Kick-off: mobile label applicator for plant pots

We service potting lines at nurseries and build our own field equipment. Customers want pots labelled in season without a fixed labeller on every line. We need a wheeled machine that one person pushes up to a conveyor and that puts a self-adhesive label on the side wall of each passing pot. We will build 40 a year. Our technicians repair them on site from a van, with hand tools.

What it works on:
- Round pots 90 to 160 mm across, walls tapering up to 8° from upright, up to 100 a minute, on belts running at up to 20 m/min.
- Labels 20 to 50 mm tall and up to 60 mm long, 3 mm apart on a 54 mm wide liner. Rolls have 40 or 76 mm cores, measure up to 280 mm across and weigh up to 3 kg.
- The label's lower edge goes anywhere from 800 to 1,000 mm above the floor. Some belts climb or fall by up to 15°, and the label must stay in line with the belt.

Where it works:
- Greenhouses: damp air, splashes, potting soil. There is one 230 V socket, rated power is 120 W, and there is no compressed air.
- It passes a 900 mm doorway in any setting and weighs no more than 45 kg, so that two people can lift it into a van.
- It must not tip over on a 10° slope in any setting.

How it is used:
- One person changes over to another pot in ten minutes, with nothing more than hex keys.
- Used liner must not end up on the floor.
- An emergency stop within the operator's reach removes drive power (EN ISO 13850, EN 60204-1). Fingers will get near the moving web; show how that risk is handled.

# The design

**What the pots and rolls demand**

At 100 pots a minute there is 0.6 s for each. A 60 mm label and its gap are 63 mm of web; at 20 m/min (333 mm/s) they pass in 0.19 s, plus ramps. The hard load is the roll. At 3 kg and 280 mm it has ½ × 3 × (0.14² + 0.038²) = 0.032 kg m² and must start and stop for every pot.

**1. Wipe the label on; do not pick it up**

A vacuum pad that stamps each label needs air and a stroke within 0.6 s. Instead, the liner turns sharply round a peel edge, the label runs straight on onto the moving pot, and two foam rollers press it down. Label and pot must move at the same speed, so the operator sets the web's speed on a dial to match the belt. The labels go on an upright wall, so the web runs on edge and the roll lies flat on a 220 mm disc.

**2. Pull the web behind the peel edge**

A 32 mm rubber-covered roller pulls the liner: 20 m/min ÷ (π × 0.032 m) = 200 rpm. I allow 1.2 N m, which is 75 N at its rim. The NEMA 23 stepper gives 1.2 N m continuously and 1.8 N m at peak at that speed. One full step is 0.5 mm of web, and a fork sensor finds each label gap, so there is no encoder.

A motor directly under the roller would hang about 140 mm to the pots' side of the lean axis. A 1:1 toothed belt with 242.5 mm centres puts it 90 mm to the other side, where it balances the arm. Four 30 mm stand-offs make room for the belt.

A knurled 22 mm roller closes the nip. Its spring gives 4.5 N/mm × 12 mm = 54 N at 28 mm from the pivot, so about 30 N at the roller, 50 mm out. The lever latches with the nip 15 mm open for threading. Its brass pivot is 30 mm long: 0.03 mm of play then leans the roller by only 1 in 1,000.

**3. Keep the heavy roll from overrunning**

A felt brake alone, at 0.1 N m, lets a full roll turn on by 0.09 J ÷ 0.1 N m = 0.9 rad, or 125 mm of loose web. A sprung dancer arm therefore stores about 95 mm, more than one label pitch. When it comes home, its rubber pad bears on the reel hub with about 38 N. With an assumed friction of 0.7 at 32 mm radius that is about 0.9 N m, and the overrun falls to about 13 mm; half the friction would leave about 23 mm. The pad's grip on the acetal hub, dry and damp, is to be measured.

The used liner winds onto a 44 mm spool. Its belt ratio of 34:40 makes the empty spool 17% faster than the web, and a felt clutch slips at about 0.2 N m.

**4. Three separate settings for height, slope and taper**

One ball joint would be lighter, but setting the taper would disturb the slope.
- *Height.* The peel edge lies about 500 mm beyond the tilt axis, so a 15° slope moves the label 130 mm up or down. With 8° of lean, the 200 mm band needs about 505 mm of travel; the slide has 620. A clamp alone would drop some 13 kg when slackened. A Tr 12 × 3 screw has a thread slope of 3 ÷ (π × 10.5) = 0.09, below the friction of bronze on steel, so it holds by itself.
- *Slope.* The head turns ±20° on a 16 mm pin. Two nested disc springs give an estimated 30 N m of friction against 24 N m from head and full roll, so it should stay put when the lever is slack; to be tried with a full roll.
- *Taper.* A second joint leans peel edge and rollers together, 10° one way and 3° the other.

The tip also swings ±20°. The pot sensor slides 50 mm, half the difference between 80 and 180 mm pots, so the label lands at the same place on each.

**5. A light stand with the cabinet as counterweight**

A welded steel frame would need a jig and paint. Sawn aluminium profile bolts together and brings its own grooves: 30 × 60 rails, and a 45 × 90 column on which the slide runs. The cabinet hangs behind the column, opposite the head. Four braked 100 mm castors carry the base.

With the head at the top and a full roll, the centre of gravity lies about 735 mm up. On rails of 492 mm, the front wheels, turned inward, would stand only 135 mm ahead of it: 135 ÷ 735 = 0.18, or 10.4°, which is hardly any margin. The rails are therefore 592 mm long and set each castor 50 mm further out: 185 ÷ 735 = 0.25, or about 14°.

**6. Damp and the stop circuit**

The cabinet is powder-coated 1.5 mm steel with a foam gasket, sealed fittings and glands at the bottom. The feed and rewind shafts and all ISO screws are stainless, and the shaft bearings are sealed. The red button on the door opens both channels of a safety relay, whose contacts cut the motor driver's 24 V. A separate button resets it.

**Making 40 a year**

No volume here pays for casting or injection tools.
- *Plates and covers:* mostly 6061 and 5052 aluminium, laser-cut. Covers are bent; bearing seats and pivots are milled or reamed afterwards.
- *Shafts, pins, rollers and hubs:* turned from stainless 303, 6061, brass or acetal. Bores and running surfaces are cut in one chucking where they must be true.
- *Feed roller:* rubber vulcanised on an aluminium core in a simple split mould, then turned to size.
- *Dowel holes:* reamed through both pieces while they are screwed together.
- *Bought:* castors, profiles, lead screw, motor, belts, bearings, sensors, disc springs, foam rollers and all electrics but the controller board. The coil springs are wound to our own sizes.

**Assembly and service**

1. Bolt rails, base plate and castors; stand the column and posts on them; slide in the nuts; fit the tie plate.
2. Hang the cabinet, fit the wired panel, then the door.
3. Lower the slide onto the column. Add tilt and lean joints, lead screw, top plate and handwheel.
4. On the bench, screw both lever pivots, ready reamed, into the head plate. Fit shafts, motor, belts, levers and cover.
5. Set the head on its dowels; add spool, reel, arm and tip.
6. Lay the cables. The leads from both sensors plug into a box under the head. The motor and sensor trunks hang in a loop that follows the height.
7. Test earth and stop circuit, then thread a roll.

The feed roller lifts off after one screw. Each of the web's idle rollers also comes off after one.

**Check against the brief**

- *Pots 90 to 160 mm:* met; the sensor covers 80 to 180.
- *Taper 8°:* met, 10°.
- *100 pots a minute, 20 m/min:* the speed suffices, at 200 rpm and 0.19 s of each 0.6 s. Of the 75 N at the feed roller's rim, the dancer takes up to 7 N and the rewind clutch 0.2 × 34 ÷ 40 ÷ 0.016 = 11 N; drag at peel edge and brush, and the ramps, have still to be added. Label placement to be tested.
- *Labels and rolls:* met. The foam covers the full 50 mm, both cores fit, and a 280 mm roll clears the nearest roller by 192 − 140 − 13 = 39 mm.
- *800 to 1,000 mm at up to 15°:* met, also with 8° of lean.
- *900 mm doorway:* met; 772 mm with the tip in mid range and a castor turned outward, 855 mm at worst, with the tip swung out and the head leaning 3° toward the pots.
- *45 kg:* about 41 kg estimated; to be weighed.
- *10° slope:* estimated at about 14° along the rails with the head at the top and a full roll. Across them, about 160 mm remain between centre of gravity and wheels: 160 ÷ 735 = 0.22, or about 12°; to be tested. Push it with the head down.
- *230 V, 120 W, no air:* voltage and air met. The supply delivers 24 V × 5 A = 120 W and the feed shaft needs 25 W. At full output its own losses would take the socket above 120 W, so the loads must be summed and the driver's current set to suit; draw at the socket to be measured.
- *Ten-minute changeover:* to be tested. Lean and tip lock need a hex key. The handwheel takes 207 turns from end to end, the price of a screw that locks itself.
- *Liner kept off the floor:* the spool winds it up. A full roll's coil of about 175 mm would overhang a 130 mm flange, so the flange measures 182 mm. It reaches under a full label roll, as 91 + 140 = 231 mm is more than the 207 mm between the centres of spool and reel. It therefore lies 2 mm lower than the roll, and still clears the levers and their spring block, at 17 mm above the head plate against about 14 mm; to be tested.
- *Damp and soil:* to be tested.
- *Emergency stop:* missed at the peel edge. Two channels as built; to be verified against the standards. The button is about 1 m from the peel edge and faces away from it, so nobody working there can reach it. A second one on the head must open the same two channels. Its place, clear of web and tip, and the way of its four cores through the hanging loop to the relay have to be worked out; the operator's reach is to be tested too.
- *Fingers:* missed; the nip has no guard. Its lever gives way by 16 mm against a light spring, but that keeps no finger out. A fixed guard must cover the nip's inlet, though it slows threading. Its shape has to be worked out: as the spool fills, the liner on its way there sweeps across the inlet, to within about 4 mm of the feed roller. The risk assessment must confirm that the guard is enough.
- *Repair with hand tools:* met for rollers, belts, sensors and electrics. Pressed-in lever pivots would need a press and a reamer on site, so they screw in ready reamed, and a spanner changes them. Ball bearings do need a press, and are glued in too. The shafts therefore come as spare units with their housings, the reel with its spindle and the levers with their pins.

One more weak spot: the arm's cover hangs about 55 mm below the label's lower edge, and the pot sensor's lead near the tip about 70 mm. On low pots, the conveyor's side frame must stay clear of both. We must ask the customers how far their labels sit above that frame; if it is less than about 70 mm, the lead has to be raised, and below about 55 mm the cover too.

Open points, neither of them in the model that follows:
- *These hold up its release:* stop button at the head, nip guard.

design.py (build123d, millimetres) builds the pieces and their assembly, and ends with product, the parts list, where each made piece names the folder of its shop programs. Its other words: bodies: what moves as one, the first standing still; joins: how the copies of a body hold; joints: a tree, each at 0 in the pose drawn; stops: copies that meet at the end of a range; couples: gears, screws, belts and cables; rolls: how it runs on the floor; springs: their two ends; cables: drawn only; order: each copy with the way it comes from, and how far; show: about six seconds of the product at work; along: threaded on before the wire is fixed; carries: the load of its use; yearly: how many are made in a year; spec: the ratings, loads, sizes and flows of such a product; drives: what moves each axis; tools: tool points with their payload; unit: two parts of one bought reducer or screw; tolerances: datums, sizes and fits that matter, by piece. Part 1 of 5:

FILE: design.py
"""Mobile wipe-on label applicator for plant pots."""
from math import acos, asin, atan2, cos, degrees, dist, hypot, radians, sin, tan

from build123d import *


# ---------------------------------------------------------------- threads and sheet
PITCH = {3: 0.5, 4: 0.7, 5: 0.8, 6: 1.0, 8: 1.25, 10: 1.5, 12: 1.75}
TAP_DRILL = {3: 2.5, 4: 3.3, 5: 4.2, 6: 5.0, 8: 6.8, 10: 8.5, 12: 10.2}
CLEAR = {3: 3.4, 4: 4.5, 5: 5.5, 6: 6.6, 8: 9.0, 12: 13.5}
WASHER = {4: (4.3, 9, 0.8), 5: (5.3, 10, 1.0), 6: (6.4, 12, 1.6), 8: (8.4, 16, 1.6), 12: (13, 24, 2.5)}  # ISO 7089
CLINCH_HOLE = {3: 4.2, 4: 5.4, 6: 8.7}
SINK = 2.24  # ISO 10642 head over thread
RUN_OUT = 3  # pitches of drilled hole under a blind thread
DRILL_POINT = 140
LEAD_IN = 0.5  # chamfer of reamed holes
DOWEL, CROSS_PIN = (6, 20), (3, 16)  # ISO 2338
STUD_END_L, STUD_RELIEF, STUD_NECK = 9.5, 2, {5: 3.7, 6: 4.4}  # the threaded foot of a pin or post
SHEET = 1.5  # cabinet and covers; the inner bend radius is one thickness throughout

# ---------------------------------------------------------------- stand
CASTOR_H, WHEEL_D, WHEEL_W, CASTOR_TRAIL, CASTOR_X = 135, 100, 32, 50, 262
CASTOR_RACE_D, CASTOR_RACE_H, CASTOR_STEM = 58, 10, 8
SLOT_8 = (8.2, 2.2, 16.5, 5, 9)  # groove 8: mouth, lip, width, shoulder, depth
SLOT_10 = (10.2, 6, 20, 9, 13)  # groove 10
SMALL_CELL, COLUMN_CELL = 30, 45  # 30 x 60 and 45 x 90 profiles
RAIL_L, RAIL_Y, CAP_T = 592, 240, 4
BASE_X0, BASE_X1, BASE_T = -170, 70, 15
BASE_SCREW_X, BASE_BORE_D, BASE_BORE_DEPTH = (-150, 45), 15, 9
COLUMN_X, COLUMN_TOP, COLUMN_THREAD = 45, 1296, 24
POST_X, POST_Y, POST_L, POST_THREAD = -110, 145, 695, 20
TIE_T, TIE_FLANGE_W, TIE_FLANGE_H, TIE_SCREW_DROP = 4, 80, 44, 28
CARRIER_W, CARRIER_T, CARRIER_Y, CARRIER_SCREW_X = 40, 8, 150, 95
RAIL_TOP = CASTOR_H + 2 * SMALL_CELL
BASE_TOP = RAIL_TOP + BASE_T
POST_TOP = BASE_TOP + POST_L
COLUMN_FACE_X, COLUMN_FACE_Y = COLUMN_X - COLUMN_CELL / 2, -COLUMN_CELL
CASTORS = [(x, y) for y in (-RAIL_Y, RAIL_Y) for x in (-CASTOR_X, CASTOR_X)]
BASE_SCREWS = [(x, y) for x in BASE_SCREW_X for y in (-RAIL_Y, RAIL_Y)]
POST_SCREWS = [(POST_X + x * SMALL_CELL / 2, y) for y in (-POST_Y, POST_Y) for x in (-1, 1)]
COLUMN_SCREWS = [(COLUMN_X, y * COLUMN_CELL / 2) for y in (-1, 1)]

# ---------------------------------------------------------------- cabinet: x to the right of the door, y up, z out from the back
CAB_W, CAB_H, CAB_D, CAB_Z = 320, 400, 153, 707
BODY_D, FRAME_W, LIP_D, DOOR_D, SEAM_GAP = 131, 28, 146, 18, 0.2  # front frame and lip
GASKET_W, GASKET_T, SEAL_WASHER = 11, 8, (8.4, 16, 2.5)  # the lip squeezes the foam by 31%
HINGE_INSET, LUG_T, LUG_BOSS, LUG_STOP, LUG_REACH, LUG_GAP = 8, 10, 11, 3, 50, 1  # concealed hinges
HINGE_D, HINGE_HEAD_D, HINGE_HEAD_H, HINGE_PLAY = 7, 10, 1.5, 0.2
HINGE_END_PLAY = 0.5  # under each bush's head, for the welded lugs and the powder
PANEL_HOLE, PANEL_THREAD = 22.5, 22  # IEC 60947-5-1 panel hole
STOP_AT, LOCK_AT, DOOR_EARTH = (0, 100), (-108, 0), (95, -140)
TYPE_AT, TYPE_W, TYPE_H, TYPE_T, TYPE_RIVET, TYPE_INSET = (86, 20), 84, 34, 0.8, 2.5, 5
BUZZER_AT = (155, 63)  # on the side wall: height, depth
START_AT, DIALS_AT = (-92, 65), [(-35, 68), (12, 68)]  # on the top: across, depth
DIAL_SCALE_D, DIAL_SCALE_T, DIAL_HOLE, DIAL_TICKS, DIAL_SWEEP, TICK_L, TICK_W, TICK_DEPTH = 36, 1, 10.5, 11, 270, 4, 0.3, 0.3
HANDLE_DEPTH, HANDLE_PITCH, HANDLE_H, HANDLE_W, HANDLE_SEAT = 26, 117, 60, 26, 8.5
DOUBLER_L, DOUBLER_W, DOUBLER_T = 220, 36, 6  # spreads the handle's pull over the thin top
MAINS_GLAND, MOTOR_GLAND, SENSOR_GLAND, BODY_EARTH = (-60, 73), (35, 56), (78, 62), (-115, 70)  # on the bottom: across, depth
STUD_L, STUD_FLANGE, BACK_EARTH, COLUMN_EARTH_Z = 16, (14, 1.5), (-COLUMN_CELL / 2, 183), 840  # earth points
MAINS_D, TRUNK_D, WIRE_D, SIGNAL_D = 7, 11, 2.5, 1.5
PANEL_W, PANEL_H, PANEL_T, PANEL_GAP, PANEL_SCREW = 250, 330, 2.5, 12, (112, 155)
DIN_Y, DIN_L, DIN_SCREW_X = 83, 200, (-68, 72)
DIN_X, DIN_W, DIN_H, DIN_HAT = 20, 35, 7.5, 27  # EN 60715 top-hat rail 35 x 7.5
SUPPLY_X, BREAKER_X, RELAY_X, TERMINAL_X = 97, 56, 32, (5, -2, -9, -36, -43, -23)
SUPPLY, BREAKER, RELAY, TERMINAL = (40, 125, 117), (18, 85, 75), (22.5, 80, 92), (6.2, 56, 47)
MAINS_TERMINAL_W, LIMITER_W, RELAY_TIER = 24.5, 12, 30
SUPPLY_STEP, BREAKER_STEP, RELAY_STEP, TERMINAL_STEP = 4, 24, 54, 8
DRIVER_AT, DRIVER, DRIVER_PITCH = (68, -85), (76, 118, 34), 112
BOARD_AT, BOARD_W, BOARD_H, BOARD_T, BOARD_INSET, BOARD_POST = (-50, -70), 100, 80, 1.6, 5, 10
BOARD_TERMINALS = {"supply": (32, 34), "signals": (18, 34), "dials": (-29, 34), "sensors": (-29, -34), "driver": (29, -34)}
OPEN_X, OPEN_Y = CAB_W / 2 - FRAME_W, CAB_H / 2 - FRAME_W
HINGE_X, HINGE_Z = CAB_W / 2 - HINGE_INSET, CAB_D - HINGE_INSET
LUG_Y = CAB_H / 2 - SHEET - LUG_GAP
DOOR_EDGE = (DOOR_D - HINGE_INSET, HINGE_INSET - SHEET)
DOOR_OPENS = degrees(atan2(DOOR_EDGE[1], DOOR_EDGE[0]) + acos(LUG_STOP / hypot(*DOOR_EDGE)))  # the door's edge meets the lugs


def corners(x, y):
    """Four places, symmetric about both axes."""
    return [(-x, -y), (x, -y), (x, y), (-x, y)]


def polar(r, angle, about=(0, 0)):
    """The place at a radius and an angle from another."""
    return about[0] + r * cos(radians(angle)), about[1] + r * sin(radians(angle))


CABINET_SCREWS, PANEL_SCREWS = corners(CARRIER_SCREW_X, CARRIER_Y), corners(*PANEL_SCREW)
BOARD_HOLES = corners(BOARD_W / 2 - BOARD_INSET, BOARD_H / 2 - BOARD_INSET)
BOARD_SCREWS = [(BOARD_AT[0] + x, BOARD_AT[1] + y) for x, y in BOARD_HOLES]
DIN_SCREWS = [(x, DIN_Y) for x in DIN_SCREW_X]
DRIVER_SCREWS = [(DRIVER_AT[0], DRIVER_AT[1] + y * DRIVER_PITCH / 2) for y in (-1, 1)]
HANDLE_SCREWS = [(x * HANDLE_PITCH / 2, HANDLE_DEPTH) for x in (-1, 1)]
TYPE_HOLES = corners(TYPE_W / 2 - TYPE_INSET, TYPE_H / 2 - TYPE_INSET)
TYPE_RIVETS = [(TYPE_AT[0] + x, TYPE_AT[1] + y) for x, y in TYPE_HOLES]
TICK_ANGLES = [90 - DIAL_SWEEP / 2 + k * DIAL_SWEEP / (DIAL_TICKS - 1) for k in range(DIAL_TICKS)]

# ---------------------------------------------------------------- height slide and tilt joint, about the tilt axis
PIVOT_X, PIVOT_Z, TILT, TILT_LIMIT = 118, 840, 18, 20
HEIGHT_RANGE = (-350, 270)  # at the top, the largest roll still passes under the handwheel
SLIDE_T, SLIDE_R, SLIDE_TOP, SLIDE_BOTTOM, KNOB_Z, GUIDE_SCREW_Z = 12, 50, 85, -90, 65, (-6, -71)
GUIDE_L, GUIDE_Z, GUIDE_NECK, GUIDE_HEAD, GUIDE_H, GUIDE_PLAY = 160, -30, 9.9, 17, 10, 0.2
NUT_10_L = 20
TILT_T, TILT_R, TILT_PIN_D, TILT_PIN_HEAD, TILT_CLAMP_R, TILT_SLOT_W = 12, 48, 16, (24, 4), 33, 8.5
TILT_PIN_SHOULDER, TILT_PIN_THREAD = SLIDE_T + TILT_T - 1.5, 23  # the shoulder stays clear of the washer on the thinnest plates
DISC_SPRING = (12.2, 25, 1.5)  # 2.9 kN each; two, nested, give the tilt 30 N m of friction against the 24 N m of head and full roll
BLOCK_X, BLOCK_Z, BLOCK_L, BLOCK_THREAD, BLOCK_RECESS_D = (52, 82), (12, 52), 95, 16, 25
TILT_SCREWS, TILT_DOWELS = [(60, 21), (74, 43)], [(74, 21), (60, 43)]
SLOT_X = COLUMN_X - PIVOT_X

# lead screw, behind the column
LIFT_X, LIFT_D, LIFT_PITCH, LIFT_END_D, LIFT_PLAY, LIFT_FOOT_Z = 84, 12, 3, 8, 1, 530  # Tr 12 x 3 locks itself
LIFT_NUT, LIFT_BLOCK, LIFT_SCREW_OFFSET, LIFT_BUSH = (22, 20), 30, 7, (10, 6, 15)
TOP_T, FOOT_T, FOOT_FLANGE, FOOT_TONGUE, FOOT_SCREW_DROP = 12, 4, (63, 34), 24, 22
HANDWHEEL_D, HANDWHEEL_HUB, HANDWHEEL_PIN_Z = 100, (18, 24), 6
LIFT_OUT = LIFT_X - COLUMN_X - COLUMN_CELL / 2
LIFT_SCREWS = [(k * LIFT_SCREW_OFFSET, k * LIFT_SCREW_OFFSET - LIFT_BLOCK / 2) for k in (-1, 1)]
SLIDE_LIFT_SCREWS = [(LIFT_X - PIVOT_X + x, SLIDE_TOP + z) for x, z in LIFT_SCREWS]
HANDWHEEL_Z = COLUMN_TOP + TOP_T + 1

# lean joint: its axis lies along the pots' way, and lays peel edge and rollers against a tapered wall
LEAN_AT, LEAN_RANGE, LEAN_CLAMP_R = (-85, 32), (-10, 3), 40
ANGLE_WEB, ANGLE_FLANGE, ANGLE_Y, ANGLE_TOP = 60, 40, (-62, -140), 70
ANGLE_SCREWS, ANGLE_DOWELS = [(x, y) for x in (57, 72) for y in (-72, -130)], [(64, -88), (64, -114)]

# ---------------------------------------------------------------- head: x along the arm, y to its far side, z = 0 on the head plate
DECK_AT, ARM_ANGLE, DECK_T = (45, -170), -30, 10
ARM_X, ARM_Y, ARM_T, NOSE_X = (200, 418), (-4, 108), 10, 262
DECK_OUTLINE = [(0, ARM_Y[0], 8), (NOSE_X, ARM_Y[0], 5), (NOSE_X, ARM_Y[1], 5), (197, ARM_Y[1], 5), (6, 298, 25), (-83, 216, 6), (-70, 117, 30)]
WEB_Z, WEB_W, WEB_PLAY = 22, 54, 0.5  # lower edge and width of the web; its 50 mm labels lie from 24 to 74
# Threading, labels outward: off the roll clockwise, near side of the first guide roller, round the far side of the dancer, near side of
#   the sensor guide roller, through the gap sensor, far side of the second guide roller under the brush (7 to 41 degrees of wrap over the
#   tip's range), far face of the peel plate and round its edge; the liner comes back on the far side of the tip sleeve and the return
#   roller, wraps the feed roller clockwise from its near side (217 degrees, paper on rubber), goes through the nip, round the pinch roller
#   and onto the near side of the spool, where a full roll's liner makes a coil of 175
REEL, REWIND, FEED, GUIDE_1, SENSOR_GUIDE = (0, 255), (52, 55), (170, 32), (141, 125), (252, 84)
RETURN, GUIDE_2, BRUSH, TIP_AT = (240, 30), (370, 74), (399, 94), (381, 42)
ARM_SCREWS, ARM_DOWELS = [(x, y) for x in (210, 252) for y in (7, 99)], [(231, 7), (231, 99)]
COVER_SCREWS = [(110, 16), (170, 70), (40, 185), (15, 100)]
SKIRT_SCREWS_NOSE, SKIRT_SCREWS_ARM = [(212, 22), (212, 70)], [(298, 10), (338, 10), (326, 40)]
COVER_OUTLINE = [(48, -3.5), (196, -3.5), (196, 62), (-2, 258), (-77, 213)]
COVER_ROOM, COVER_GAP, SPACER_STUD, SPACER_THREAD = 30, 0.5, 8, 11
COVER_Z = -DECK_T - COVER_ROOM - SHEET
SKIRT_FLOOR_END, SKIRT_TIP_H, SKIRT_PLAY = 345, 19, 0.2
GROMMET_HOLE, GROMMET_BORE, CLIP_BORE, CLIP_OUTER, CLIP_TAB = 16, 9, 8.4, 12, (12, 9, 1)  # the sensor leads' way
LEAD_D, LEAD_BOW, PLUG_D, LEAD_HOLE = 4, 55, 10, 12  # every hole on that way passes a lead's plug
LEAD_CLIP = COVER_SCREWS[1]
GROMMET_AT = (232, LEAD_CLIP[1] - CLIP_TAB[0])
BOX_AT, BOX, BOX_PITCH, SOCKET_PITCH, SOCKET_Z, SOCKET_THREAD, SENSOR_PLUG_L = (42, 52), (36, 30, 34), 26, 13, 25, 6, 25

# feed drive
MOTOR_W, MOTOR_L, MOTOR_PITCH, MOTOR_PILOT, MOTOR_FLANGE, SHAFT_END_D = 57, 135, 47.14, 38.1, 5, 8  # NEMA 23
MOTOR_BEARING, MOTOR_ADJUST, STANDOFF_D, STANDOFF_THREAD = 137, 4, 10, 10
BELT_TEETH, BELT_PITCH, BELT_W, PULLEY_TEETH, PULLEY_D, PULLEY_Z, PULLEY_SCREW_Z = 117, 5, 9, 20, 30.7, -38, 15  # HTD 585-5M-9
FLAT_DEPTH = 0.7
CORD_D, CORD_Z, FEED_PULLEY_D, REWIND_PULLEY_D, CORD_PULLEY_W = 4, -15, 34, 40, 8
BEARING_6001 = (12, 28, 8)
HOUSING_D, HOUSING_TOP, HOUSING_LIP, HOUSING_LIP_D, FLANGE_D, FLANGE_T, FLANGE_CIRCLE = 36, 16, 2, 24, 60, 4, 47
SEAT = 0.01  # k6 journal
SHOULDER_D, FEED_CORE_D, FEED_ROLLER_D, FEED_ROLLER_H, FLINGER_D, FLINGER_T, FLINGER_Z = 16, 22, 32, 60, 29, 1, 17
FEED_PIN_Z, FEED_SLOT, SHAFT_THREAD = 20.5, (18, 3.2, 4.5), 10  # a cross pin drives the roller, which lifts off its shaft
MOTOR = polar((BELT_TEETH - PULLEY_TEETH) * BELT_PITCH / 2, MOTOR_BEARING, FEED)
MOTOR_SCREWS = [polar(hypot(MOTOR_PITCH, MOTOR_PITCH) / 2, MOTOR_BEARING + 45 + 90 * k, MOTOR) for k in range(4)]
FLANGE_SCREWS = [polar(FLANGE_CIRCLE / 2, 90 + 120 * k) for k in range(3)]
BEARING_Z = (HOUSING_LIP - DECK_T, HOUSING_TOP - BEARING_6001[2])
SHAFT_SPACER = (12.2, SHOULDER_D, BEARING_Z[1] - BEARING_Z[0] - BEARING_6001[2])  # between the inner rings

# idle rollers
PIN_D, PIN_FOOT, PIN_FLATS, PIN_THREAD, RUNNING = 10, (14, 5), 12, 14, 0.05
BUSH_D, BUSH_L, BUSH_FLANGE = 12, 10, (16, 1)
ROLLER_H, ROLLER_PLAY, GUIDE_ROLLER_D, RETURN_ROLLER_D, PINCH_ROLLER_D = 64, 0.4, 18, 24, 22
RING_D, RING_T = 25, 3.5
RING_Z = (WEB_Z - WEB_PLAY - RING_T, WEB_Z + WEB_W + WEB_PLAY)
ROLLER_Z = PIN_FOOT[1] + BUSH_FLANGE[1]
PIN_H = ROLLER_Z + ROLLER_H + BUSH_FLANGE[1] + ROLLER_PLAY

# pinch lever and dancer arm, which share their pivot, spring block and stop
LEVER_ANGLE, LEVER_ARM, LEVER_R, LEVER_T, LEVER_Z, NIP_SQUEEZE = -17, 50, 8, 10, 2, 0.2
PIVOT_D, PIVOT_L, PIVOT_BOSS, PIVOT_HEAD, PIVOT_WASHER = 16, 30, 20, (14, 2), (5.3, 15, 1.2)
PIVOT_PITCH, PIVOT_TAIL, PIVOT_FLATS = 1.5, 14, 13  # the tail passes through the plate's thread
PIVOT_END_PLAY = 0.7  # a lever of the thickest plate still swings freely
TAIL_ANGLE, SPRING_ARM, SPRING_L, SPRING_BLOCK, SPRING_BLOCK_PITCH, LEVER_STOP_L = 105, 28, 39, (32, 12, 12), 20, 40
PINCH_SPRING = dict(wire=1.5, outer=11, active_coils=13, free_length=51, fitted_length=SPRING_L, ends="closed")  # 55 N: 31 N in the nip, 23 to 43 N at the knob
LEVER_HANDLE, CATCH_THREAD, CATCH_D, CATCH_HOLE, CATCH_RANGE, CATCH_ANGLE = (45, 48), 10, 5, 5.5, (-4, 1), 18  # latched, the nip stands 15 open
PINCH = polar((FEED_ROLLER_D + PINCH_ROLLER_D) / 2 - NIP_SQUEEZE, 90 + LEVER_ANGLE, FEED)
LEVER_AT = polar(-LEVER_ARM, LEVER_ANGLE, PINCH)
SPRING_Z = LEVER_Z + LEVER_T / 2
SPRING_BLOCK_Y = LEVER_R + SPRING_L + SPRING_BLOCK[1] / 2
LEVER_STOP_Y = SPRING_BLOCK_Y + SPRING_BLOCK[1] / 2
LEVER_STOP = (SPRING_ARM + 2.4, LEVER_STOP_Y - LEVER_STOP_L)  # the tip of the screw that guides the spring
LEVER_OPENS = round(degrees(acos(LEVER_R / hypot(*LEVER_STOP)) - atan2(*LEVER_STOP)), 1)
# The dancer stores 95 mm of web, more than a label's pitch; as it comes home, its pad brakes the reel with 0.9 N m
DANCER_AT, DANCER_ANGLE, DANCER_ARM, BRAKE_BEARING, BRAKE_PAD, BRAKE_SQUEEZE = (45, 234), -8, 164, 5, (15, 6, 8), 0.2
DANCER_SPRING = dict(wire=1.3, outer=11, active_coils=11, free_length=51, fitted_length=SPRING_L, ends="closed")  # 35 N: 3 to 7 N in the web

# unwind
SPINDLE_TOP, SPINDLE_CAP, SPINDLE_THREAD, SPINDLE_NUT_H, SPINDLE_SLEEVE = 166, (14, 7, 5), 10, 5, (12.2, 16, 5)
DISC_D, DISC_T, DISC_CIRCLE, DISC_HOLE = 220, 3, 55, 40.2
CORE_SMALL, CORE_LARGE, CORE_PLAY = 40, 76.2, 0.2  # label roll cores, 40 mm and 3 inch
GRIP, GRIP_BALL, GRIP_PROUD, GRIP_Z, GRIP_ANGLES = (8, 9), 6.5, 0.6, 41, (30, 150, 270)  # sprung balls grip cores up to 2.4 oversize; 35 N pushes a roll on
ROLL_D, HUB_TOP, HUB_FLANGE, HUB_LIP_D, HUB_POCKET, DRAG_FELT_Z = 156, 62, (64, 7), 14, 32, 47
FELT_D, FELT_HOLE, FELT_T, DRAG_WASHER_T, COLLAR = 30, 13, 3, 2, (16, 8)
DRAG_SPRING = dict(wire=1.4, outer=15, active_coils=3.5, free_length=21.5, fitted_length=15, ends="closed")  # 29 N: 0.1 N m of drag
HUB_Z = SPINDLE_NUT_H + SPINDLE_SLEEVE[2]
REEL_BEARING_Z = (HUB_Z, HUB_Z + BEARING_Z[1] - BEARING_Z[0])
HUB_BORE_TOP = REEL_BEARING_Z[1] + BEARING_6001[2]
DRAG_SPRING_Z = DRAG_FELT_Z + FELT_T + DRAG_WASHER_T
COLLAR_Z = DRAG_SPRING_Z + DRAG_SPRING["fitted_length"]
ADAPTER_SCREW_Z = (WEB_Z + HUB_TOP) / 2
DISC_SCREWS = [polar(DISC_CIRCLE / 2, 120 * k) for k in range(3)]
BRAKE_AT = polar((HUB_FLANGE[0] + BRAKE_PAD[0]) / 2 - BRAKE_SQUEEZE, BRAKE_BEARING, REEL)

# rewind
SPOOL_D, SPOOL_TOP, SPOOL_FLANGE_D, SPOOL_FLANGE_HOLE, SPOOL_POCKET, SPOOL_POCKET_Z = 44, 78, 182, 44.2, 22, 46
SPOOL_DROP = 2  # the flange lies this much below the web, and so passes under a full label roll
CLUTCH_Z, CLUTCH_T, CLUTCH_ROOM, FELT_WEAR, REWIND_TOP = 20, 5, 38, 1.5, 75
FRICTION_SPRING = dict(wire=1.4, outer=15, active_coils=3.5, free_length=24, fitted_length=14, ends="closed")  # 44 N: the spool slips at 0.2 N m
CLIP_D, CLIP_HOLE, CLIP_R, CLIP_LEG, CLIP_BEND, CLIP_END, CLIP_GROOVE, CLIP_FREE = 3, 3.2, 16.5, 24, 6, 25, (4, 2), 4  # its long leg presses with 16 N
CLUTCH_FELT_Z = CLUTCH_Z + CLUTCH_T
CLUTCH_SPRING_Z = SPOOL_POCKET_Z + WASHER[8][2]
CLUTCH_WASHER_Z = CLUTCH_SPRING_Z + FRICTION_SPRING["fitted_length"]
CLIP_OUT = (SPOOL_D + CLIP_D) / 2 - CLIP_GROOVE[1]

# gap sensor, on the web's line between two guide rollers, and drag brush
GAP_SENSOR, GAP_SLOT, GAP_PITCH = (26, 20, 36), 3, 20
BRUSH_POST, BRUSH_FLATS, BRUSH_Z, BRUSH_H, BRUSH_TUFT, BRUSH_SCREW_ANGLE, WEB_T = (8, 56), (7, 5), 34, 26, (6, 11), -45, 0.1
GAP = ((SENSOR_GUIDE[0] + GUIDE_2[0]) / 2, (SENSOR_GUIDE[1] + GUIDE_2[1]) / 2)
GAP_ANGLE = degrees(atan2(GUIDE_2[1] - GAP[1], GUIDE_2[0] - GAP[0]) + asin(GUIDE_ROLLER_D / dist(SENSOR_GUIDE, GUIDE_2)))
GAP_SCREWS = [polar(k * GAP_PITCH / 2, GAP_ANGLE, GAP) for k in (-1, 1)]
BRUSH_ASIDE = BRUSH_TUFT[1] + WEB_T + GUIDE_ROLLER_D / 2
BRUSH_REACH = (dist(BRUSH, GUIDE_2) ** 2 - BRUSH_ASIDE**2) ** 0.5
BRUSH_ANGLE = degrees(atan2(GUIDE_2[1] - BRUSH[1], GUIDE_2[0] - BRUSH[0]) - atan2(BRUSH_ASIDE, BRUSH_REACH))

# ---------------------------------------------------------------- tip: x toward the peel edge, z = 0 on the arm
TIP_ANGLE, TIP_LIMIT, TIP_T, TIP_LOCK_R = -6, 20, 6, 22
POT_ANGLE = 27  # the pots pass both foam rollers at this angle to the peel plate, whose edge stands 4 behind the unsqueezed foam
TIP_OUTLINE = [(-31, -53, 6), (-21, -73, 6), (114, -4, 4), (114, 32, 6), (133, 44, 6), (131, 66, 8), (40, 58, 10), (42, 20, 8), (-11, 12, 8)]
TIP_SLEEVE_D, TIP_SLEEVE_BORE, TIP_SLEEVE_TOP, TIP_POST_TOP, TIP_POST_FLATS = 14, 10.2, 80, 93, (8, 8)
PEEL_X, PEEL_T, PEEL_H, PEEL_FOOT, PEEL_BEVEL, PEEL_LAND = (80, 132), 2.5, 62, (28, 24), 20, 0.8
PEEL_SCREWS = [(87, 16), (101, 16)]
SENSOR, SENSOR_AT, SENSOR_Z, SENSOR_PITCH, SENSOR_HOLE_Y = (12, 21, 32), (40, -43.5), 38, 25.4, -7
SENSOR_TRAVEL, SENSOR_CLAMP_X, SENSOR_PIN_X, SENSOR_PIN, SENSOR_SLOT_W, SENSOR_LEAD_X = 50, -30, -42, (5, 10), 5.3, 56
SNAP_BUSH_BORE = 8
BRACKET_T, BRACKET_FOOT, BRACKET_W = PEEL_T, 84, 22
ROD_D, ROD_BEND, ROD_POST, ROD_POST_D, ROD_POST_TOP, ROD_TAIL = 8, 12, (51, 44), 20, 91, 14
ROD_FLAT, ROD_POST_PIN, ROD_POST_PIN_R = (1, 16), (3, 12), 7.5  # the flat keeps the wipe roller plumb
WIPE_AT, WIPE_D, WIPE_Z, WIPE_ROD_Z, FOAM_EDGE = (149, 29), 44, (7, 67), 82, 2  # the foam reaches 1 past the label's upper edge
PRESS_FOOT, PRESS_AT, PRESS_D, PRESS_Z, PRESS_ROD_Z, PRESS_KNEE, PRESS_LEAN = (121, 55), (236, 79), 54, (11, 67), 90, 24, 20
ROD_END, ROD_THREAD, PUSH_WASHER = 4, (-9, 15), (15, 1.5)
WIPE_ANGLE = degrees(atan2(WIPE_AT[1] - ROD_POST[1], WIPE_AT[0] - ROD_POST[0]))
PRESS_ANGLE = degrees(atan2(PRESS_AT[1] - PRESS_FOOT[1], PRESS_AT[0] - PRESS_FOOT[0]))
WIPE_PATH = [(-ROD_TAIL, WIPE_ROD_Z), (dist(WIPE_AT, ROD_POST), WIPE_ROD_Z), (dist(WIPE_AT, ROD_POST), WIPE_Z[0] - ROD_END)]
PRESS_PATH = [(0, ROD_THREAD[0]), (0, PRESS_KNEE), ((PRESS_ROD_Z - PRESS_KNEE) * tan(radians(PRESS_LEAN)), PRESS_ROD_Z),
              (dist(PRESS_AT, PRESS_FOOT), PRESS_ROD_Z), (dist(PRESS_AT, PRESS_FOOT), PRESS_Z[0] - ROD_END)]
CLIP_PATH = [(-CLIP_R, SPOOL_TOP - CLIP_LEG), (-CLIP_R, SPOOL_TOP + CLIP_BEND), (CLIP_OUT, SPOOL_TOP + CLIP_BEND), (CLIP_OUT, CLIP_END)]
TIP_LOCK = polar(TIP_LOCK_R, TIP_ANGLE, TIP_AT)
ROD_POST_PIN_AT = polar(ROD_POST_PIN_R, WIPE_ANGLE, ROD_POST)
SENSOR_SCREW_Z = [SENSOR_Z + SENSOR[2] / 2 + k * SENSOR_PITCH / 2 for k in (-1, 1)]
BRACKET_X = SENSOR_AT[0] - SENSOR[0] / 2

# ---------------------------------------------------------------- where the assemblies stand
DOWN, LEFT, RIGHT, NEAR, FAR = Rot(180, 0, 0), Rot(0, -90, 0), Rot(0, 90, 0), Rot(90, 0, 0), Rot(-90, 0, 0)  # where a piece's z points


def plan(frame, x=0.0, y=0.0, z=0.0):
    """The x and y of a place in a frame."""
    return tuple((frame * Pos(x, y, z)).position)[:2]


CARRIER_X = POST_X - SMALL_CELL - CARRIER_T
CABINET = Location(Plane((CARRIER_X, 0, CAB_Z), x_dir=(0, -1, 0), z_dir=(-1, 0, 0)))
ROOF = CABINET * Location(Plane((0, CAB_H / 2, 0), x_dir=(1, 0, 0), z_dir=(0, -1, 0)))
FLOOR = CABINET * Location(Plane((0, -CAB_H / 2, 0), x_dir=(-1, 0, 0), z_dir=(0, 1, 0)))
FRONT = CABINET * Pos(0, 0, CAB_D)
PANEL = CABINET * Pos(0, 0, PANEL_GAP + PANEL_T)
SLIDE = Pos(PIVOT_X, COLUMN_FACE_Y, PIVOT_Z) * NEAR
HEAD = Pos(PIVOT_X, 0, PIVOT_Z) * Rot(0, TILT, 0)
LIFT = Pos(LIFT_X, 0, PIVOT_Z + SLIDE_TOP)
LIFT_FOOT = Location(Plane((LIFT_X - LIFT_OUT, 0, LIFT_FOOT_Z), x_dir=(0, 1, 0), z_dir=(1, 0, 0)))
LEAN = HEAD * Pos(BLOCK_X[0], *LEAN_AT) * LEFT
ANGLE_IN_HEAD = Location(Plane((BLOCK_X[0] - TILT_T, ANGLE_Y[0], ANGLE_TOP), x_dir=(0, 0, -1), z_dir=(0, -1, 0)))
DECK_IN_HEAD = Pos(*DECK_AT, ANGLE_TOP + DECK_T) * Rot(0, 0, ARM_ANGLE)
DECK = HEAD * DECK_IN_HEAD
LEVER_ON_DECK = Pos(LEVER_AT) * Rot(0, 0, LEVER_ANGLE)
DANCER_ON_DECK = Pos(DANCER_AT) * Rot(0, 0, DANCER_ANGLE)
LEVER, DANCER = DECK * LEVER_ON_DECK, DECK * DANCER_ON_DECK
SPRING_SEATS = [LEVER_ON_DECK * Rot(0, 0, TAIL_ANGLE) * Pos(SPRING_ARM, 0), DANCER_ON_DECK * Pos(SPRING_ARM, 0) * Rot(0, 0, 180)]  # y along each spring
TIP = DECK * Pos(*TIP_AT, ARM_T) * Rot(0, 0, TIP_ANGLE)
POT_WAY = Rot(0, 0, POT_ANGLE)
DECK_SCREWS, DECK_DOWELS = ([plan(DECK_IN_HEAD.inverse(), *place) for place in places] for places in (ANGLE_SCREWS, ANGLE_DOWELS))
SPRING_BLOCK_SCREWS = [plan(seat, k * SPRING_BLOCK_PITCH / 2, SPRING_BLOCK_Y) for seat in SPRING_SEATS for k in (-1, 1)]
CATCH_AT = plan(LEVER_ON_DECK * Rot(0, 0, CATCH_ANGLE), *LEVER_HANDLE)
BRAKE_ON_ARM = plan(DANCER_ON_DECK.inverse(), *BRAKE_AT)
SENSOR_CLAMP, SENSOR_PIN_AT, SENSOR_LEAD = (plan(POT_WAY, x, SENSOR_AT[1]) for x in (SENSOR_CLAMP_X, SENSOR_PIN_X, SENSOR_LEAD_X))
CUT = Mode.SUBTRACT
STANDING = (Align.CENTER, Align.CENTER, Align.MIN)
HANGING = (Align.CENTER, Align.CENTER, Align.MAX)


# ---------------------------------------------------------------- shared sketches and features
def outline(points, plane=Plane.XY):
    """A closed sketch through (x, y) or (x, y, corner radius)."""
    with BuildSketch(plane) as sketch:
        Polygon(*[p[:2] for p in points], align=None)
        for x, y, r in (p for p in points if len(p) == 3):
            fillet(sketch.vertices().sort_by_distance((x, y, 0))[0], r)
    return sketch.sketch


def half_section(points):
    """The section of a turned piece through (diameter, z) or (diameter, z, chamfer)."""
    with BuildSketch(Plane.XZ) as sketch:
        Polygon(*[(p[0] / 2, p[1]) for p in points], align=None)
        for d, z, size in (p for p in points if len(p) == 3):
            chamfer(sketch.vertices().sort_by_distance((d / 2, z, 0))[0], size)
    return sketch.sketch


def tube_section(bore, outer, height, edge=0.5):
    """The section of a sleeve with broken outer edges."""
    return half_section([(bore, 0), (outer, 0, edge), (outer, height, edge), (bore, height)])


def blind_thread(size, depth):
    """What drill and tap take out, from z = 0 downward."""
    core, drilled = TAP_DRILL[size], depth + RUN_OUT * PITCH[size]
    point = core / 2 / tan(radians(DRILL_POINT / 2))
    with BuildPart() as hole:
        revolve(half_section([(0, 0), (size, 0), (size, -depth), (core, -depth), (core, -drilled), (0, -drilled - point)]), Axis.Z)
    return hole.part


def stud_end(size):
    """The threaded foot of a pin, with its relief, under a shoulder on z = 0."""
    return [(0, -STUD_END_L), (size, -STUD_END_L, size / 10), (size, -STUD_RELIEF), (STUD_NECK[size], -STUD_RELIEF), (STUD_NECK[size], 0)]


def spanner_flats(across, z0, z1):
    """What two flats take off a pin's +y and -y sides."""
    with BuildSketch(Plane.XY.offset(z0)) as sides:
        with GridLocations(0, across + 4, 1, 2):
            Rectangle(2 * across, 4)
    return extrude(sides.sketch, z1 - z0, mode=Mode.PRIVATE)


def bent_strip(centre_line, t, plane):
    """The section of bent sheet along its centre line."""
    with BuildSketch(plane) as sketch:
        with BuildLine():
            FilletPolyline(*centre_line, radius=1.5 * t)
        trace(line_width=t)
    return sketch.sketch


def tray(points, t, height):
    """A floor on z = 0 with a wall folded up along each side of a convex outline; the corners are relieved and close to 0.2."""
    ways = [(Vector(b) - Vector(a)).normalized() for a, b in zip(points, points[1:] + points[:1])]
    turns = [tan(radians(ways[k - 1].get_angle(ways[k]) / 2)) for k in range(len(points))]
    floor = [Vector(p) + (w * turn + Vector(-w.Y, w.X)) * 2 * t for p, w, turn in zip(points, ways, turns)]
    with BuildPart() as part:
        extrude(outline([(p.X, p.Y) for p in floor]), t)
        for k, way in enumerate(ways):
            side = Plane(floor[k], x_dir=(way.Y, -way.X, 0), z_dir=-way)
            length = (floor[(k + 1) % len(floor)] - floor[k]).length
            ears = [t * turns[j % len(floor)] - 0.15 for j in (k, k + 1)]
            extrude(bent_strip([(-t, t / 2), (1.5 * t, t / 2), (1.5 * t, height)], t, side.offset(-t)), length - 2 * t, dir=way)
            extrude(outline([(t, 2 * t), (2 * t, 2 * t), (2 * t, height), (t, height)], side.offset(ears[0])), length + sum(ears), dir=way)
    return part.part


def arc_slot(radius, middle, limit, width, pin):
    """A curved slot whose ends stop a pin at +-limit degrees."""
    half = limit - degrees((width - pin) / 2 / radius)
    with BuildSketch() as sketch:
        SlotArc(Edge.make_circle(radius, start_angle=middle - half, end_angle=middle + half), width)
    return sketch.sketch


def bent_rod(path, d, radius):
    """Round rod bent along a path in the XZ plane."""
    with BuildPart() as rod:
        with BuildLine(Plane.XZ) as line:
            FilletPolyline(*path, radius=radius)
        with BuildSketch(Plane(line.wire() @ 0, z_dir=line.wire() % 0)):
            Circle(d / 2)
        sweep()
    return rod.part


def groove(slot):
    """A T-groove that opens upward at y = 0."""
    mouth, lip, width, shoulder, depth = slot
    half = [(mouth / 2, 1), (mouth / 2, -lip), (width / 2, -lip), (width / 2, -shoulder), (width / 2 - depth + shoulder, -depth)]
    return outline([(-x, y) for x, y in half] + half[::-1])


def profile(cell, slot, thread):
    """A T-slot profile of two cells along x, with a screw port in each and a hollow between them."""
    wall = cell / 15
    neck, belly = (cell - slot[2]) / 2 - wall, (cell - thread) / 2 - wall
    hollow = [(belly, cell / 2 - slot[4] - wall / 2), (neck, cell / 2 - slot[3] - wall / 2), (neck, cell / 2 - wall)]
    hollow += [(-x, y) for x, y in hollow[::-1]]
    with BuildSketch() as sketch:
        RectangleRounded(2 * cell, cell, wall)
        with Locations((cell, 0, 0)):
            add(groove(slot), rotation=-90, mode=CUT)
        with Locations((-cell, 0, 0)):
            add(groove(slot), rotation=90, mode=CUT)
        for side in (1, -1):
            with Locations((-cell / 2, side * cell / 2), (cell / 2, side * cell / 2)):
                add(groove(slot), rotation=90 - 90 * side, mode=CUT)
        with GridLocations(cell, 0, 2, 1):
            Circle(TAP_DRILL[thread] / 2, mode=CUT)
        add(outline(hollow + [(-x, -y) for x, y in hollow]), mode=CUT)
    return sketch.sketch


# ---------------------------------------------------------------- stand
def make_base_rail():
    with BuildPart() as rail:
        extrude(profile(SMALL_CELL, SLOT_8, 8), RAIL_L / 2, both=True)
    return rail.part


def make_cabinet_post():
    with BuildPart() as post:
        extrude(profile(SMALL_CELL, SLOT_8, 8), POST_L)
        for z in (0, POST_L - POST_THREAD):
            with Locations((-SMALL_CELL / 2, 0, z), (SMALL_CELL / 2, 0, z)):
                Cylinder(8 / 2, POST_THREAD, align=STANDING, mode=CUT)
    return post.part


def make_column():
    with BuildPart() as column:
        extrude(profile(COLUMN_CELL, SLOT_10, 12), COLUMN_TOP - BASE_TOP)
        for z in (0, COLUMN_TOP - BASE_TOP - COLUMN_THREAD):
            with Locations((-COLUMN_CELL / 2, 0, z), (COLUMN_CELL / 2, 0, z)):
                Cylinder(12 / 2, COLUMN_THREAD, align=STANDING, mode=CUT)
    return column.part


def make_base_plate():
    with BuildPart() as plate:
        with BuildSketch():
            with Locations(((BASE_X0 + BASE_X1) / 2, 0)):
                Rectangle(BASE_X1 - BASE_X0, 2 * RAIL_Y + SMALL_CELL)
        extrude(amount=-BASE_T)
        with Locations(BASE_SCREWS):
            CounterBoreHole(CLEAR[8] / 2, BASE_BORE_D / 2, BASE_BORE_DEPTH)
        with Locations(POST_SCREWS):
            Hole(CLEAR[8] / 2)
        with Locations(COLUMN_SCREWS):
            Hole(CLEAR[12] / 2)
    return plate.part


def make_tie_plate():
    """Braces the two cabinet posts to the column."""
    bend, edge = COLUMN_FACE_X - 2 * TIE_T, POST_Y + SMALL_CELL / 2
    half = [(POST_X - SMALL_CELL, -edge, 3), (POST_X + SMALL_CELL + 5, -edge, 8), (bend, -TIE_FLANGE_W / 2)]
    face = COLUMN_FACE_X - TIE_T / 2
    with BuildPart() as plate:
        extrude(outline(half + [(p[0], -p[1], *p[2:]) for p in half[::-1]]), TIE_T)
        extrude(bent_strip([(bend - TIE_T, TIE_T / 2), (face, TIE_T / 2), (face, -TIE_FLANGE_H)], TIE_T, Plane.XZ), TIE_FLANGE_W / 2, both=True)
        with Locations(POST_SCREWS):
            Hole(CLEAR[8] / 2)
        with Locations([Pos(face, y, -TIE_SCREW_DROP) * RIGHT for _, y in COLUMN_SCREWS]):
            Hole(CLEAR[8] / 2, TIE_T)
    return plate.part


def make_cabinet_carrier():
    with BuildPart() as bar:
        Box(CAB_W, CARRIER_W, CARRIER_T, align=HANGING)
        with GridLocations(2 * POST_Y, 0, 2, 1):
            CounterSinkHole(CLEAR[8] / 2, SINK * 8 / 2, counter_sink_angle=90)
        with GridLocations(2 * CARRIER_SCREW_X, 0, 2, 1):
            Hole(8 / 2)
    return bar.part


# ---------------------------------------------------------------- cabinet
def make_cabinet_shell():
    """Back, sides, front frame and the lips that the gasket closes on."""
    side, front, lip = (CAB_W - SHEET) / 2, BODY_D - SHEET / 2, OPEN_X - SHEET / 2
    frame_end = OPEN_X + SHEET
    with BuildPart() as shell:
        wrap = [(-frame_end, front), (-side, front), (-side, SHEET / 2), (side, SHEET / 2), (side, front), (frame_end, front)]
        extrude(bent_strip(wrap, SHEET, Plane.XZ), CAB_H / 2, both=True)
        for k in (-1, 1):
            extrude(bent_strip([(k * (frame_end + SHEET), front), (k * lip, front), (k * lip, LIP_D)], SHEET, Plane.XZ), OPEN_Y, both=True)
        with Locations(CABINET_SCREWS):
            Hole(CLEAR[8] / 2, 2 * SHEET)
        with Locations(PANEL_SCREWS):
            Hole(CLINCH_HOLE[6] / 2, 2 * SHEET)
        with Locations(Pos(side, *BUZZER_AT) * RIGHT):
            Hole(PANEL_HOLE / 2, SHEET)
    return shell.part


def cabinet_end():
    """Top or bottom, welded between the sides: outer face on z = 0, y from the back forward."""
    inside, bend, front, lip = CAB_W / 2 - SHEET, BODY_D - 2 * SHEET, BODY_D - SHEET / 2, FRAME_W + SHEET / 2
    frame_end, ear, ear_end = FRAME_W - SHEET, OPEN_X + SHEET + 2 * SEAM_GAP, BODY_D - SHEET - SEAM_GAP
    half = [(inside, SHEET, SHEET), (inside, ear_end, SHEET), (ear, ear_end), (ear, bend)]  # the ears close the corners beside the fold
    with BuildPart() as end:
        extrude(outline(half + [(-p[0], *p[1:]) for p in half[::-1]]), SHEET)
        extrude(bent_strip([(bend - SHEET, SHEET / 2), (front, SHEET / 2), (front, frame_end)], SHEET, Plane.YZ), OPEN_X + SHEET - SEAM_GAP, both=True)
        extrude(bent_strip([(front, frame_end - SHEET), (front, lip), (LIP_D, lip)], SHEET, Plane.YZ), OPEN_X - SHEET - SEAM_GAP, both=True)
    return end.part


def make_cabinet_top():
    with BuildPart() as top:
        add(cabinet_end())
        with Locations(HANDLE_SCREWS):
            Hole(CLEAR[6] / 2)
        with Locations(DIALS_AT):
            Hole(DIAL_HOLE / 2)
        with Locations(START_AT):
            Hole(PANEL_HOLE / 2)
    return top.part


def make_handle_doubler():
    with BuildPart() as doubler:
        with BuildSketch():
            RectangleRounded(DOUBLER_L, DOUBLER_W, 10)
        extrude(amount=DOUBLER_T)
        with GridLocations(HANDLE_PITCH, 0, 2, 1):
            Hole(6 / 2)
    return doubler.part


def make_cabinet_bottom():
    with BuildPart() as bottom:
        add(cabinet_end())
        for (x, y), d in ((MAINS_GLAND, 16.5), (MOTOR_GLAND, 20.5), (SENSOR_GLAND, 20.5)):
            with Locations((-x, y)):
                Hole(d / 2)
    return bottom.part


def make_door():
    """Outer face on z = 0, seen from the inside. Its corners are welded shut and ground, so that the rim bears the stop on the hinge lugs."""
    with BuildPart() as door:
        add(tray(corners(CAB_W / 2, CAB_H / 2), SHEET, DOOR_D))
        with Locations([(-x, y) for x, y in (STOP_AT, LOCK_AT)]):
            Hole(PANEL_HOLE / 2)
        with Locations([(-x, y) for x, y in TYPE_RIVETS]):
            Hole(TYPE_RIVET / 2 + 0.1)
        with Locations(Pos(-HINGE_X, 0, HINGE_INSET) * NEAR):
            Hole((HINGE_D + HINGE_PLAY) / 2)
    return door.part


def make_door_gasket():
    with BuildPart() as gasket:
        with BuildSketch():
            RectangleRounded(2 * OPEN_X - SHEET + GASKET_W, 2 * OPEN_Y - SHEET + GASKET_W, 8)
            RectangleRounded(2 * OPEN_X - SHEET - GASKET_W, 2 * OPEN_Y - SHEET - GASKET_W, 2, mode=CUT)
        extrude(amount=GASKET_T)
    return gasket.part


def make_hinge_lug():
    """A gooseneck from the front frame to the hinge axis; the door's edge swings round it and stops under its neck."""
    foot, boss = HINGE_Z - BODY_D, LUG_BOSS / 2
    with BuildPart() as lug:
        with BuildSketch():
            add(outline([(0, -LUG_STOP), (0, boss), (-LUG_REACH / 2, boss, 10), (-LUG_REACH, 4 - foot, 3), (-LUG_REACH, -foot), (0.5 - foot, -foot), (0.5 - foot, -LUG_STOP, 1)]))
            Circle(boss)
            Circle(4 / 2, mode=CUT)
        extrude(amount=LUG_T)
    return lug.part


def make_hinge_bush():
    length = HINGE_END_PLAY + SHEET + LUG_GAP
    with BuildPart() as bush:
        revolve(half_section([(CLEAR[4], -length), (HINGE_D, -length, 0.3), (HINGE_D, 0), (HINGE_HEAD_D, 0), (HINGE_HEAD_D, HINGE_HEAD_H, 0.3), (CLEAR[4], HINGE_HEAD_H)]), Axis.Z)
    return bush.part


def make_type_plate():
    with BuildPart() as plate:
        with BuildSketch():
            RectangleRounded(TYPE_W, TYPE_H, 3)
        extrude(amount=TYPE_T)
        with Locations(TYPE_HOLES):
            Hole(TYPE_RIVET / 2 + 0.1)
    return plate.part


def make_dial_scale():
    with BuildPart() as scale:
        with BuildSketch():
            Circle(DIAL_SCALE_D / 2)
            Circle(DIAL_HOLE / 2, mode=CUT)
        extrude(amount=DIAL_SCALE_T)
        with BuildSketch(Plane.XY.offset(DIAL_SCALE_T)):
            with PolarLocations(DIAL_SCALE_D / 2 - 1 - TICK_L / 2, DIAL_TICKS, TICK_ANGLES[0], DIAL_SWEEP, endpoint=True):
                Rectangle(TICK_L, TICK_W)
        extrude(amount=-TICK_DEPTH, mode=CUT)
    return scale.part


def make_mounting_plate():
    with BuildPart() as plate:
        with BuildSketch():
            RectangleRounded(PANEL_W, PANEL_H, 6)
        extrude(amount=PANEL_T)
        with Locations(PANEL_SCREWS):
            Hole(CLEAR[6] / 2)
        with Locations(BOARD_SCREWS):
            Hole(CLINCH_HOLE[3] / 2)
        with Locations(DIN_SCREWS + DRIVER_SCREWS):
            Hole(CLINCH_HOLE[4] / 2)
    return plate.part


def make_controller_board():
    with BuildPart() as board:
        with BuildSketch():
            Rectangle(BOARD_W, BOARD_H)
        extrude(amount=BOARD_T)
        with Locations(BOARD_HOLES):
            Hole(3.2 / 2)
    return board.part


# ---------------------------------------------------------------- height slide and tilt joint
def make_slide_plate():
    left, right, ear = SLOT_X - COLUMN_CELL / 2, SLOT_X + COLUMN_CELL / 2, LIFT_X - PIVOT_X + LIFT_BLOCK / 2
    with BuildPart() as plate:
        with BuildSketch():
            add(outline([(left, SLIDE_BOTTOM, 10), (right, SLIDE_BOTTOM, 10), (right, -SLIDE_R, 8), (0, -SLIDE_R), (0, SLIDE_R), (ear, SLIDE_R, 4), (ear, SLIDE_TOP, 6), (left, SLIDE_TOP, 10)]))
            Circle(SLIDE_R)
        extrude(amount=SLIDE_T)
        with Locations((0, 0, SLIDE_T)):
            CounterSinkHole(TILT_PIN_D / 2, TILT_PIN_D / 2 + LEAD_IN, counter_sink_angle=90)
        with Locations((0, -TILT_CLAMP_R)):
            Hole(8 / 2)
        with Locations((SLOT_X, KNOB_Z)):
            Hole(CLEAR[8] / 2)
        with Locations([(SLOT_X, z) for z in GUIDE_SCREW_Z] + SLIDE_LIFT_SCREWS):
            Hole(CLEAR[6] / 2)
    return plate.part


def make_guide_bar():
    """Runs in groove 10; its neck seats on the slide plate, so that the groove's lips stay free."""
    neck = SLOT_10[1] + GUIDE_PLAY
    with BuildPart() as bar:
        Box(GUIDE_L, GUIDE_NECK, neck, align=HANGING)
        with Locations((0, 0, -neck)):
            Box(GUIDE_L, GUIDE_HEAD, GUIDE_H - neck, align=HANGING)
        with Locations([(z - GUIDE_Z, 0) for z in GUIDE_SCREW_Z]):
            Hole(6 / 2)
    return bar.part


def make_lift_block():
    """Carries the slide on the lead screw's nut; z = 0 is its top."""
    half, (nut_d, nut_l) = LIFT_BLOCK / 2, LIFT_NUT
    with BuildPart() as block:
        extrude(outline([(-half, COLUMN_FACE_Y), (half, COLUMN_FACE_Y), (half, half), (-half, half)]), -LIFT_BLOCK)
        with Locations(Pos(0, 0, -LIFT_BLOCK) * DOWN):
            CounterBoreHole(CLEAR[LIFT_D] / 2, nut_d / 2, nut_l)
        with Locations([Pos(x, COLUMN_FACE_Y, z) * NEAR for x, z in LIFT_SCREWS]):
            add(blind_thread(6, BLOCK_THREAD), mode=CUT)
    return block.part


def make_top_plate():
    """Closes the column and carries the lead screw, which hangs from it."""
    half = [(COLUMN_FACE_X, -COLUMN_CELL, 3), (LIFT_X - LIFT_OUT, -COLUMN_CELL, 3), (LIFT_X + LIFT_D, -LIFT_D, 8)]
    with BuildPart() as plate:
        extrude(outline(half + [(x, -y, r) for x, y, r in half[::-1]]), -TOP_T)
        with Locations(COLUMN_SCREWS):
            CounterSinkHole(CLEAR[12] / 2, SINK * 12 / 2, counter_sink_angle=90)
        with Locations((LIFT_X, 0)):
            CounterSinkHole(LIFT_BUSH[0] / 2, LIFT_BUSH[0] / 2 + LEAD_IN, counter_sink_angle=90)
    return plate.part

def make_foot_bracket():
    """Steadies the lead screw's lower end; z = 0 lies on the column, y = 0 is the top of its tongue."""
    (width, height), t = FOOT_FLANGE, FOOT_T
    with BuildPart() as bracket:
        extrude(outline([(-width / 2, -height, 4), (width / 2, -height, 4), (width / 2, -3 * t, 4), (-width / 2, -3 * t, 4)]), t)
        extrude(bent_strip([(-4 * t, t / 2), (-t / 2, t / 2), (-t / 2, LIFT_OUT + LIFT_D)], t, Plane.YZ), FOOT_TONGUE / 2, both=True)
        with Locations([(y, -FOOT_SCREW_DROP) for _, y in COLUMN_SCREWS]):
            Hole(CLEAR[8] / 2)
        with Locations(Pos(0, 0, LIFT_OUT) * FAR):
            Hole(LIFT_BUSH[0] / 2)
    return bracket.part


def make_tilt_pin():
    """Pressed into the slide plate or the tilt block; the tilt plate or the lean bracket turns on its slimmer half."""
    head_d, head_h = TILT_PIN_HEAD
    tight, free, shoulder = TILT_PIN_D + 0.04, TILT_PIN_D - RUNNING, TILT_PIN_SHOULDER
    end = shoulder + TILT_PIN_THREAD
    with BuildPart() as pin:
        revolve(half_section([(0, -head_h), (head_d, -head_h, 1), (head_d, 0), (tight, 0), (tight, SLIDE_T - 1.5), (free, SLIDE_T - 0.5),
                              (free, shoulder, 0.5), (12, shoulder), (12, end, 1), (0, end)]), Axis.Z)
    return pin.part


def make_tilt_plate():
    (x0, x1), (z0, z1) = BLOCK_X, BLOCK_Z
    top, low = polar(TILT_R, degrees(atan2(z1, x0) + acos(TILT_R / hypot(x0, z1)))), polar(TILT_R, degrees(atan2(z0, x1) - acos(TILT_R / hypot(x1, z0))))
    with BuildPart() as plate:
        with BuildSketch():
            add(outline([(0, 0), low, (x1, z0, 6), (x1, z1, 3), (x0, z1, 6), top]))
            Circle(TILT_R)
            add(arc_slot(TILT_CLAMP_R, 270, TILT_LIMIT, TILT_SLOT_W, 8), mode=CUT)
        extrude(amount=TILT_T)
        with Locations((0, 0, TILT_T)):
            CounterSinkHole(TILT_PIN_D / 2, TILT_PIN_D / 2 + LEAD_IN, counter_sink_angle=90)
        with Locations(TILT_SCREWS):
            Hole(CLEAR[8] / 2)
        with Locations(TILT_DOWELS):
            Hole(DOWEL[0] / 2)
    return plate.part


def make_tilt_block():
    (x0, x1), (z0, z1) = BLOCK_X, BLOCK_Z
    with BuildPart() as block:
        with Locations(((x0 + x1) / 2, COLUMN_FACE_Y - BLOCK_L / 2, (z0 + z1) / 2)):
            Box(x1 - x0, BLOCK_L, z1 - z0)
        with Locations([Pos(x, COLUMN_FACE_Y, z) * FAR for x, z in TILT_SCREWS]):
            add(blind_thread(8, BLOCK_THREAD), mode=CUT)
        with Locations([Pos(x, COLUMN_FACE_Y, z) * FAR for x, z in TILT_DOWELS]):
            Hole(DOWEL[0] / 2, DOWEL[1] / 2 + 2)
        with Locations(Pos(x1, *LEAN_AT) * RIGHT):
            CounterBoreHole(TILT_PIN_D / 2, BLOCK_RECESS_D / 2, x1 - x0 - SLIDE_T)
        with Locations(Pos(x0 + SLIDE_T, *LEAN_AT) * RIGHT):
            CounterSinkHole(TILT_PIN_D / 2, TILT_PIN_D / 2 + LEAD_IN, counter_sink_angle=90)
        with Locations(Pos(x0, LEAN_AT[0] - LEAN_CLAMP_R, LEAN_AT[1]) * LEFT):
            add(blind_thread(8, BLOCK_THREAD), mode=CUT)
    return block.part


ANGLE_L, ANGLE_PIVOT = ANGLE_Y[0] - ANGLE_Y[1], (ANGLE_TOP - LEAN_AT[1], 0, ANGLE_Y[0] - LEAN_AT[0])
FLANGE_THREADS, FLANGE_DOWELS = ([(0, x - BLOCK_X[0] + TILT_T, ANGLE_Y[0] - y) for x, y in places] for places in (ANGLE_SCREWS, ANGLE_DOWELS))
LEAN_SLOT = (-sum(LEAN_RANGE) / 2, (LEAN_RANGE[1] - LEAN_RANGE[0]) / 2)  # middle and half angle
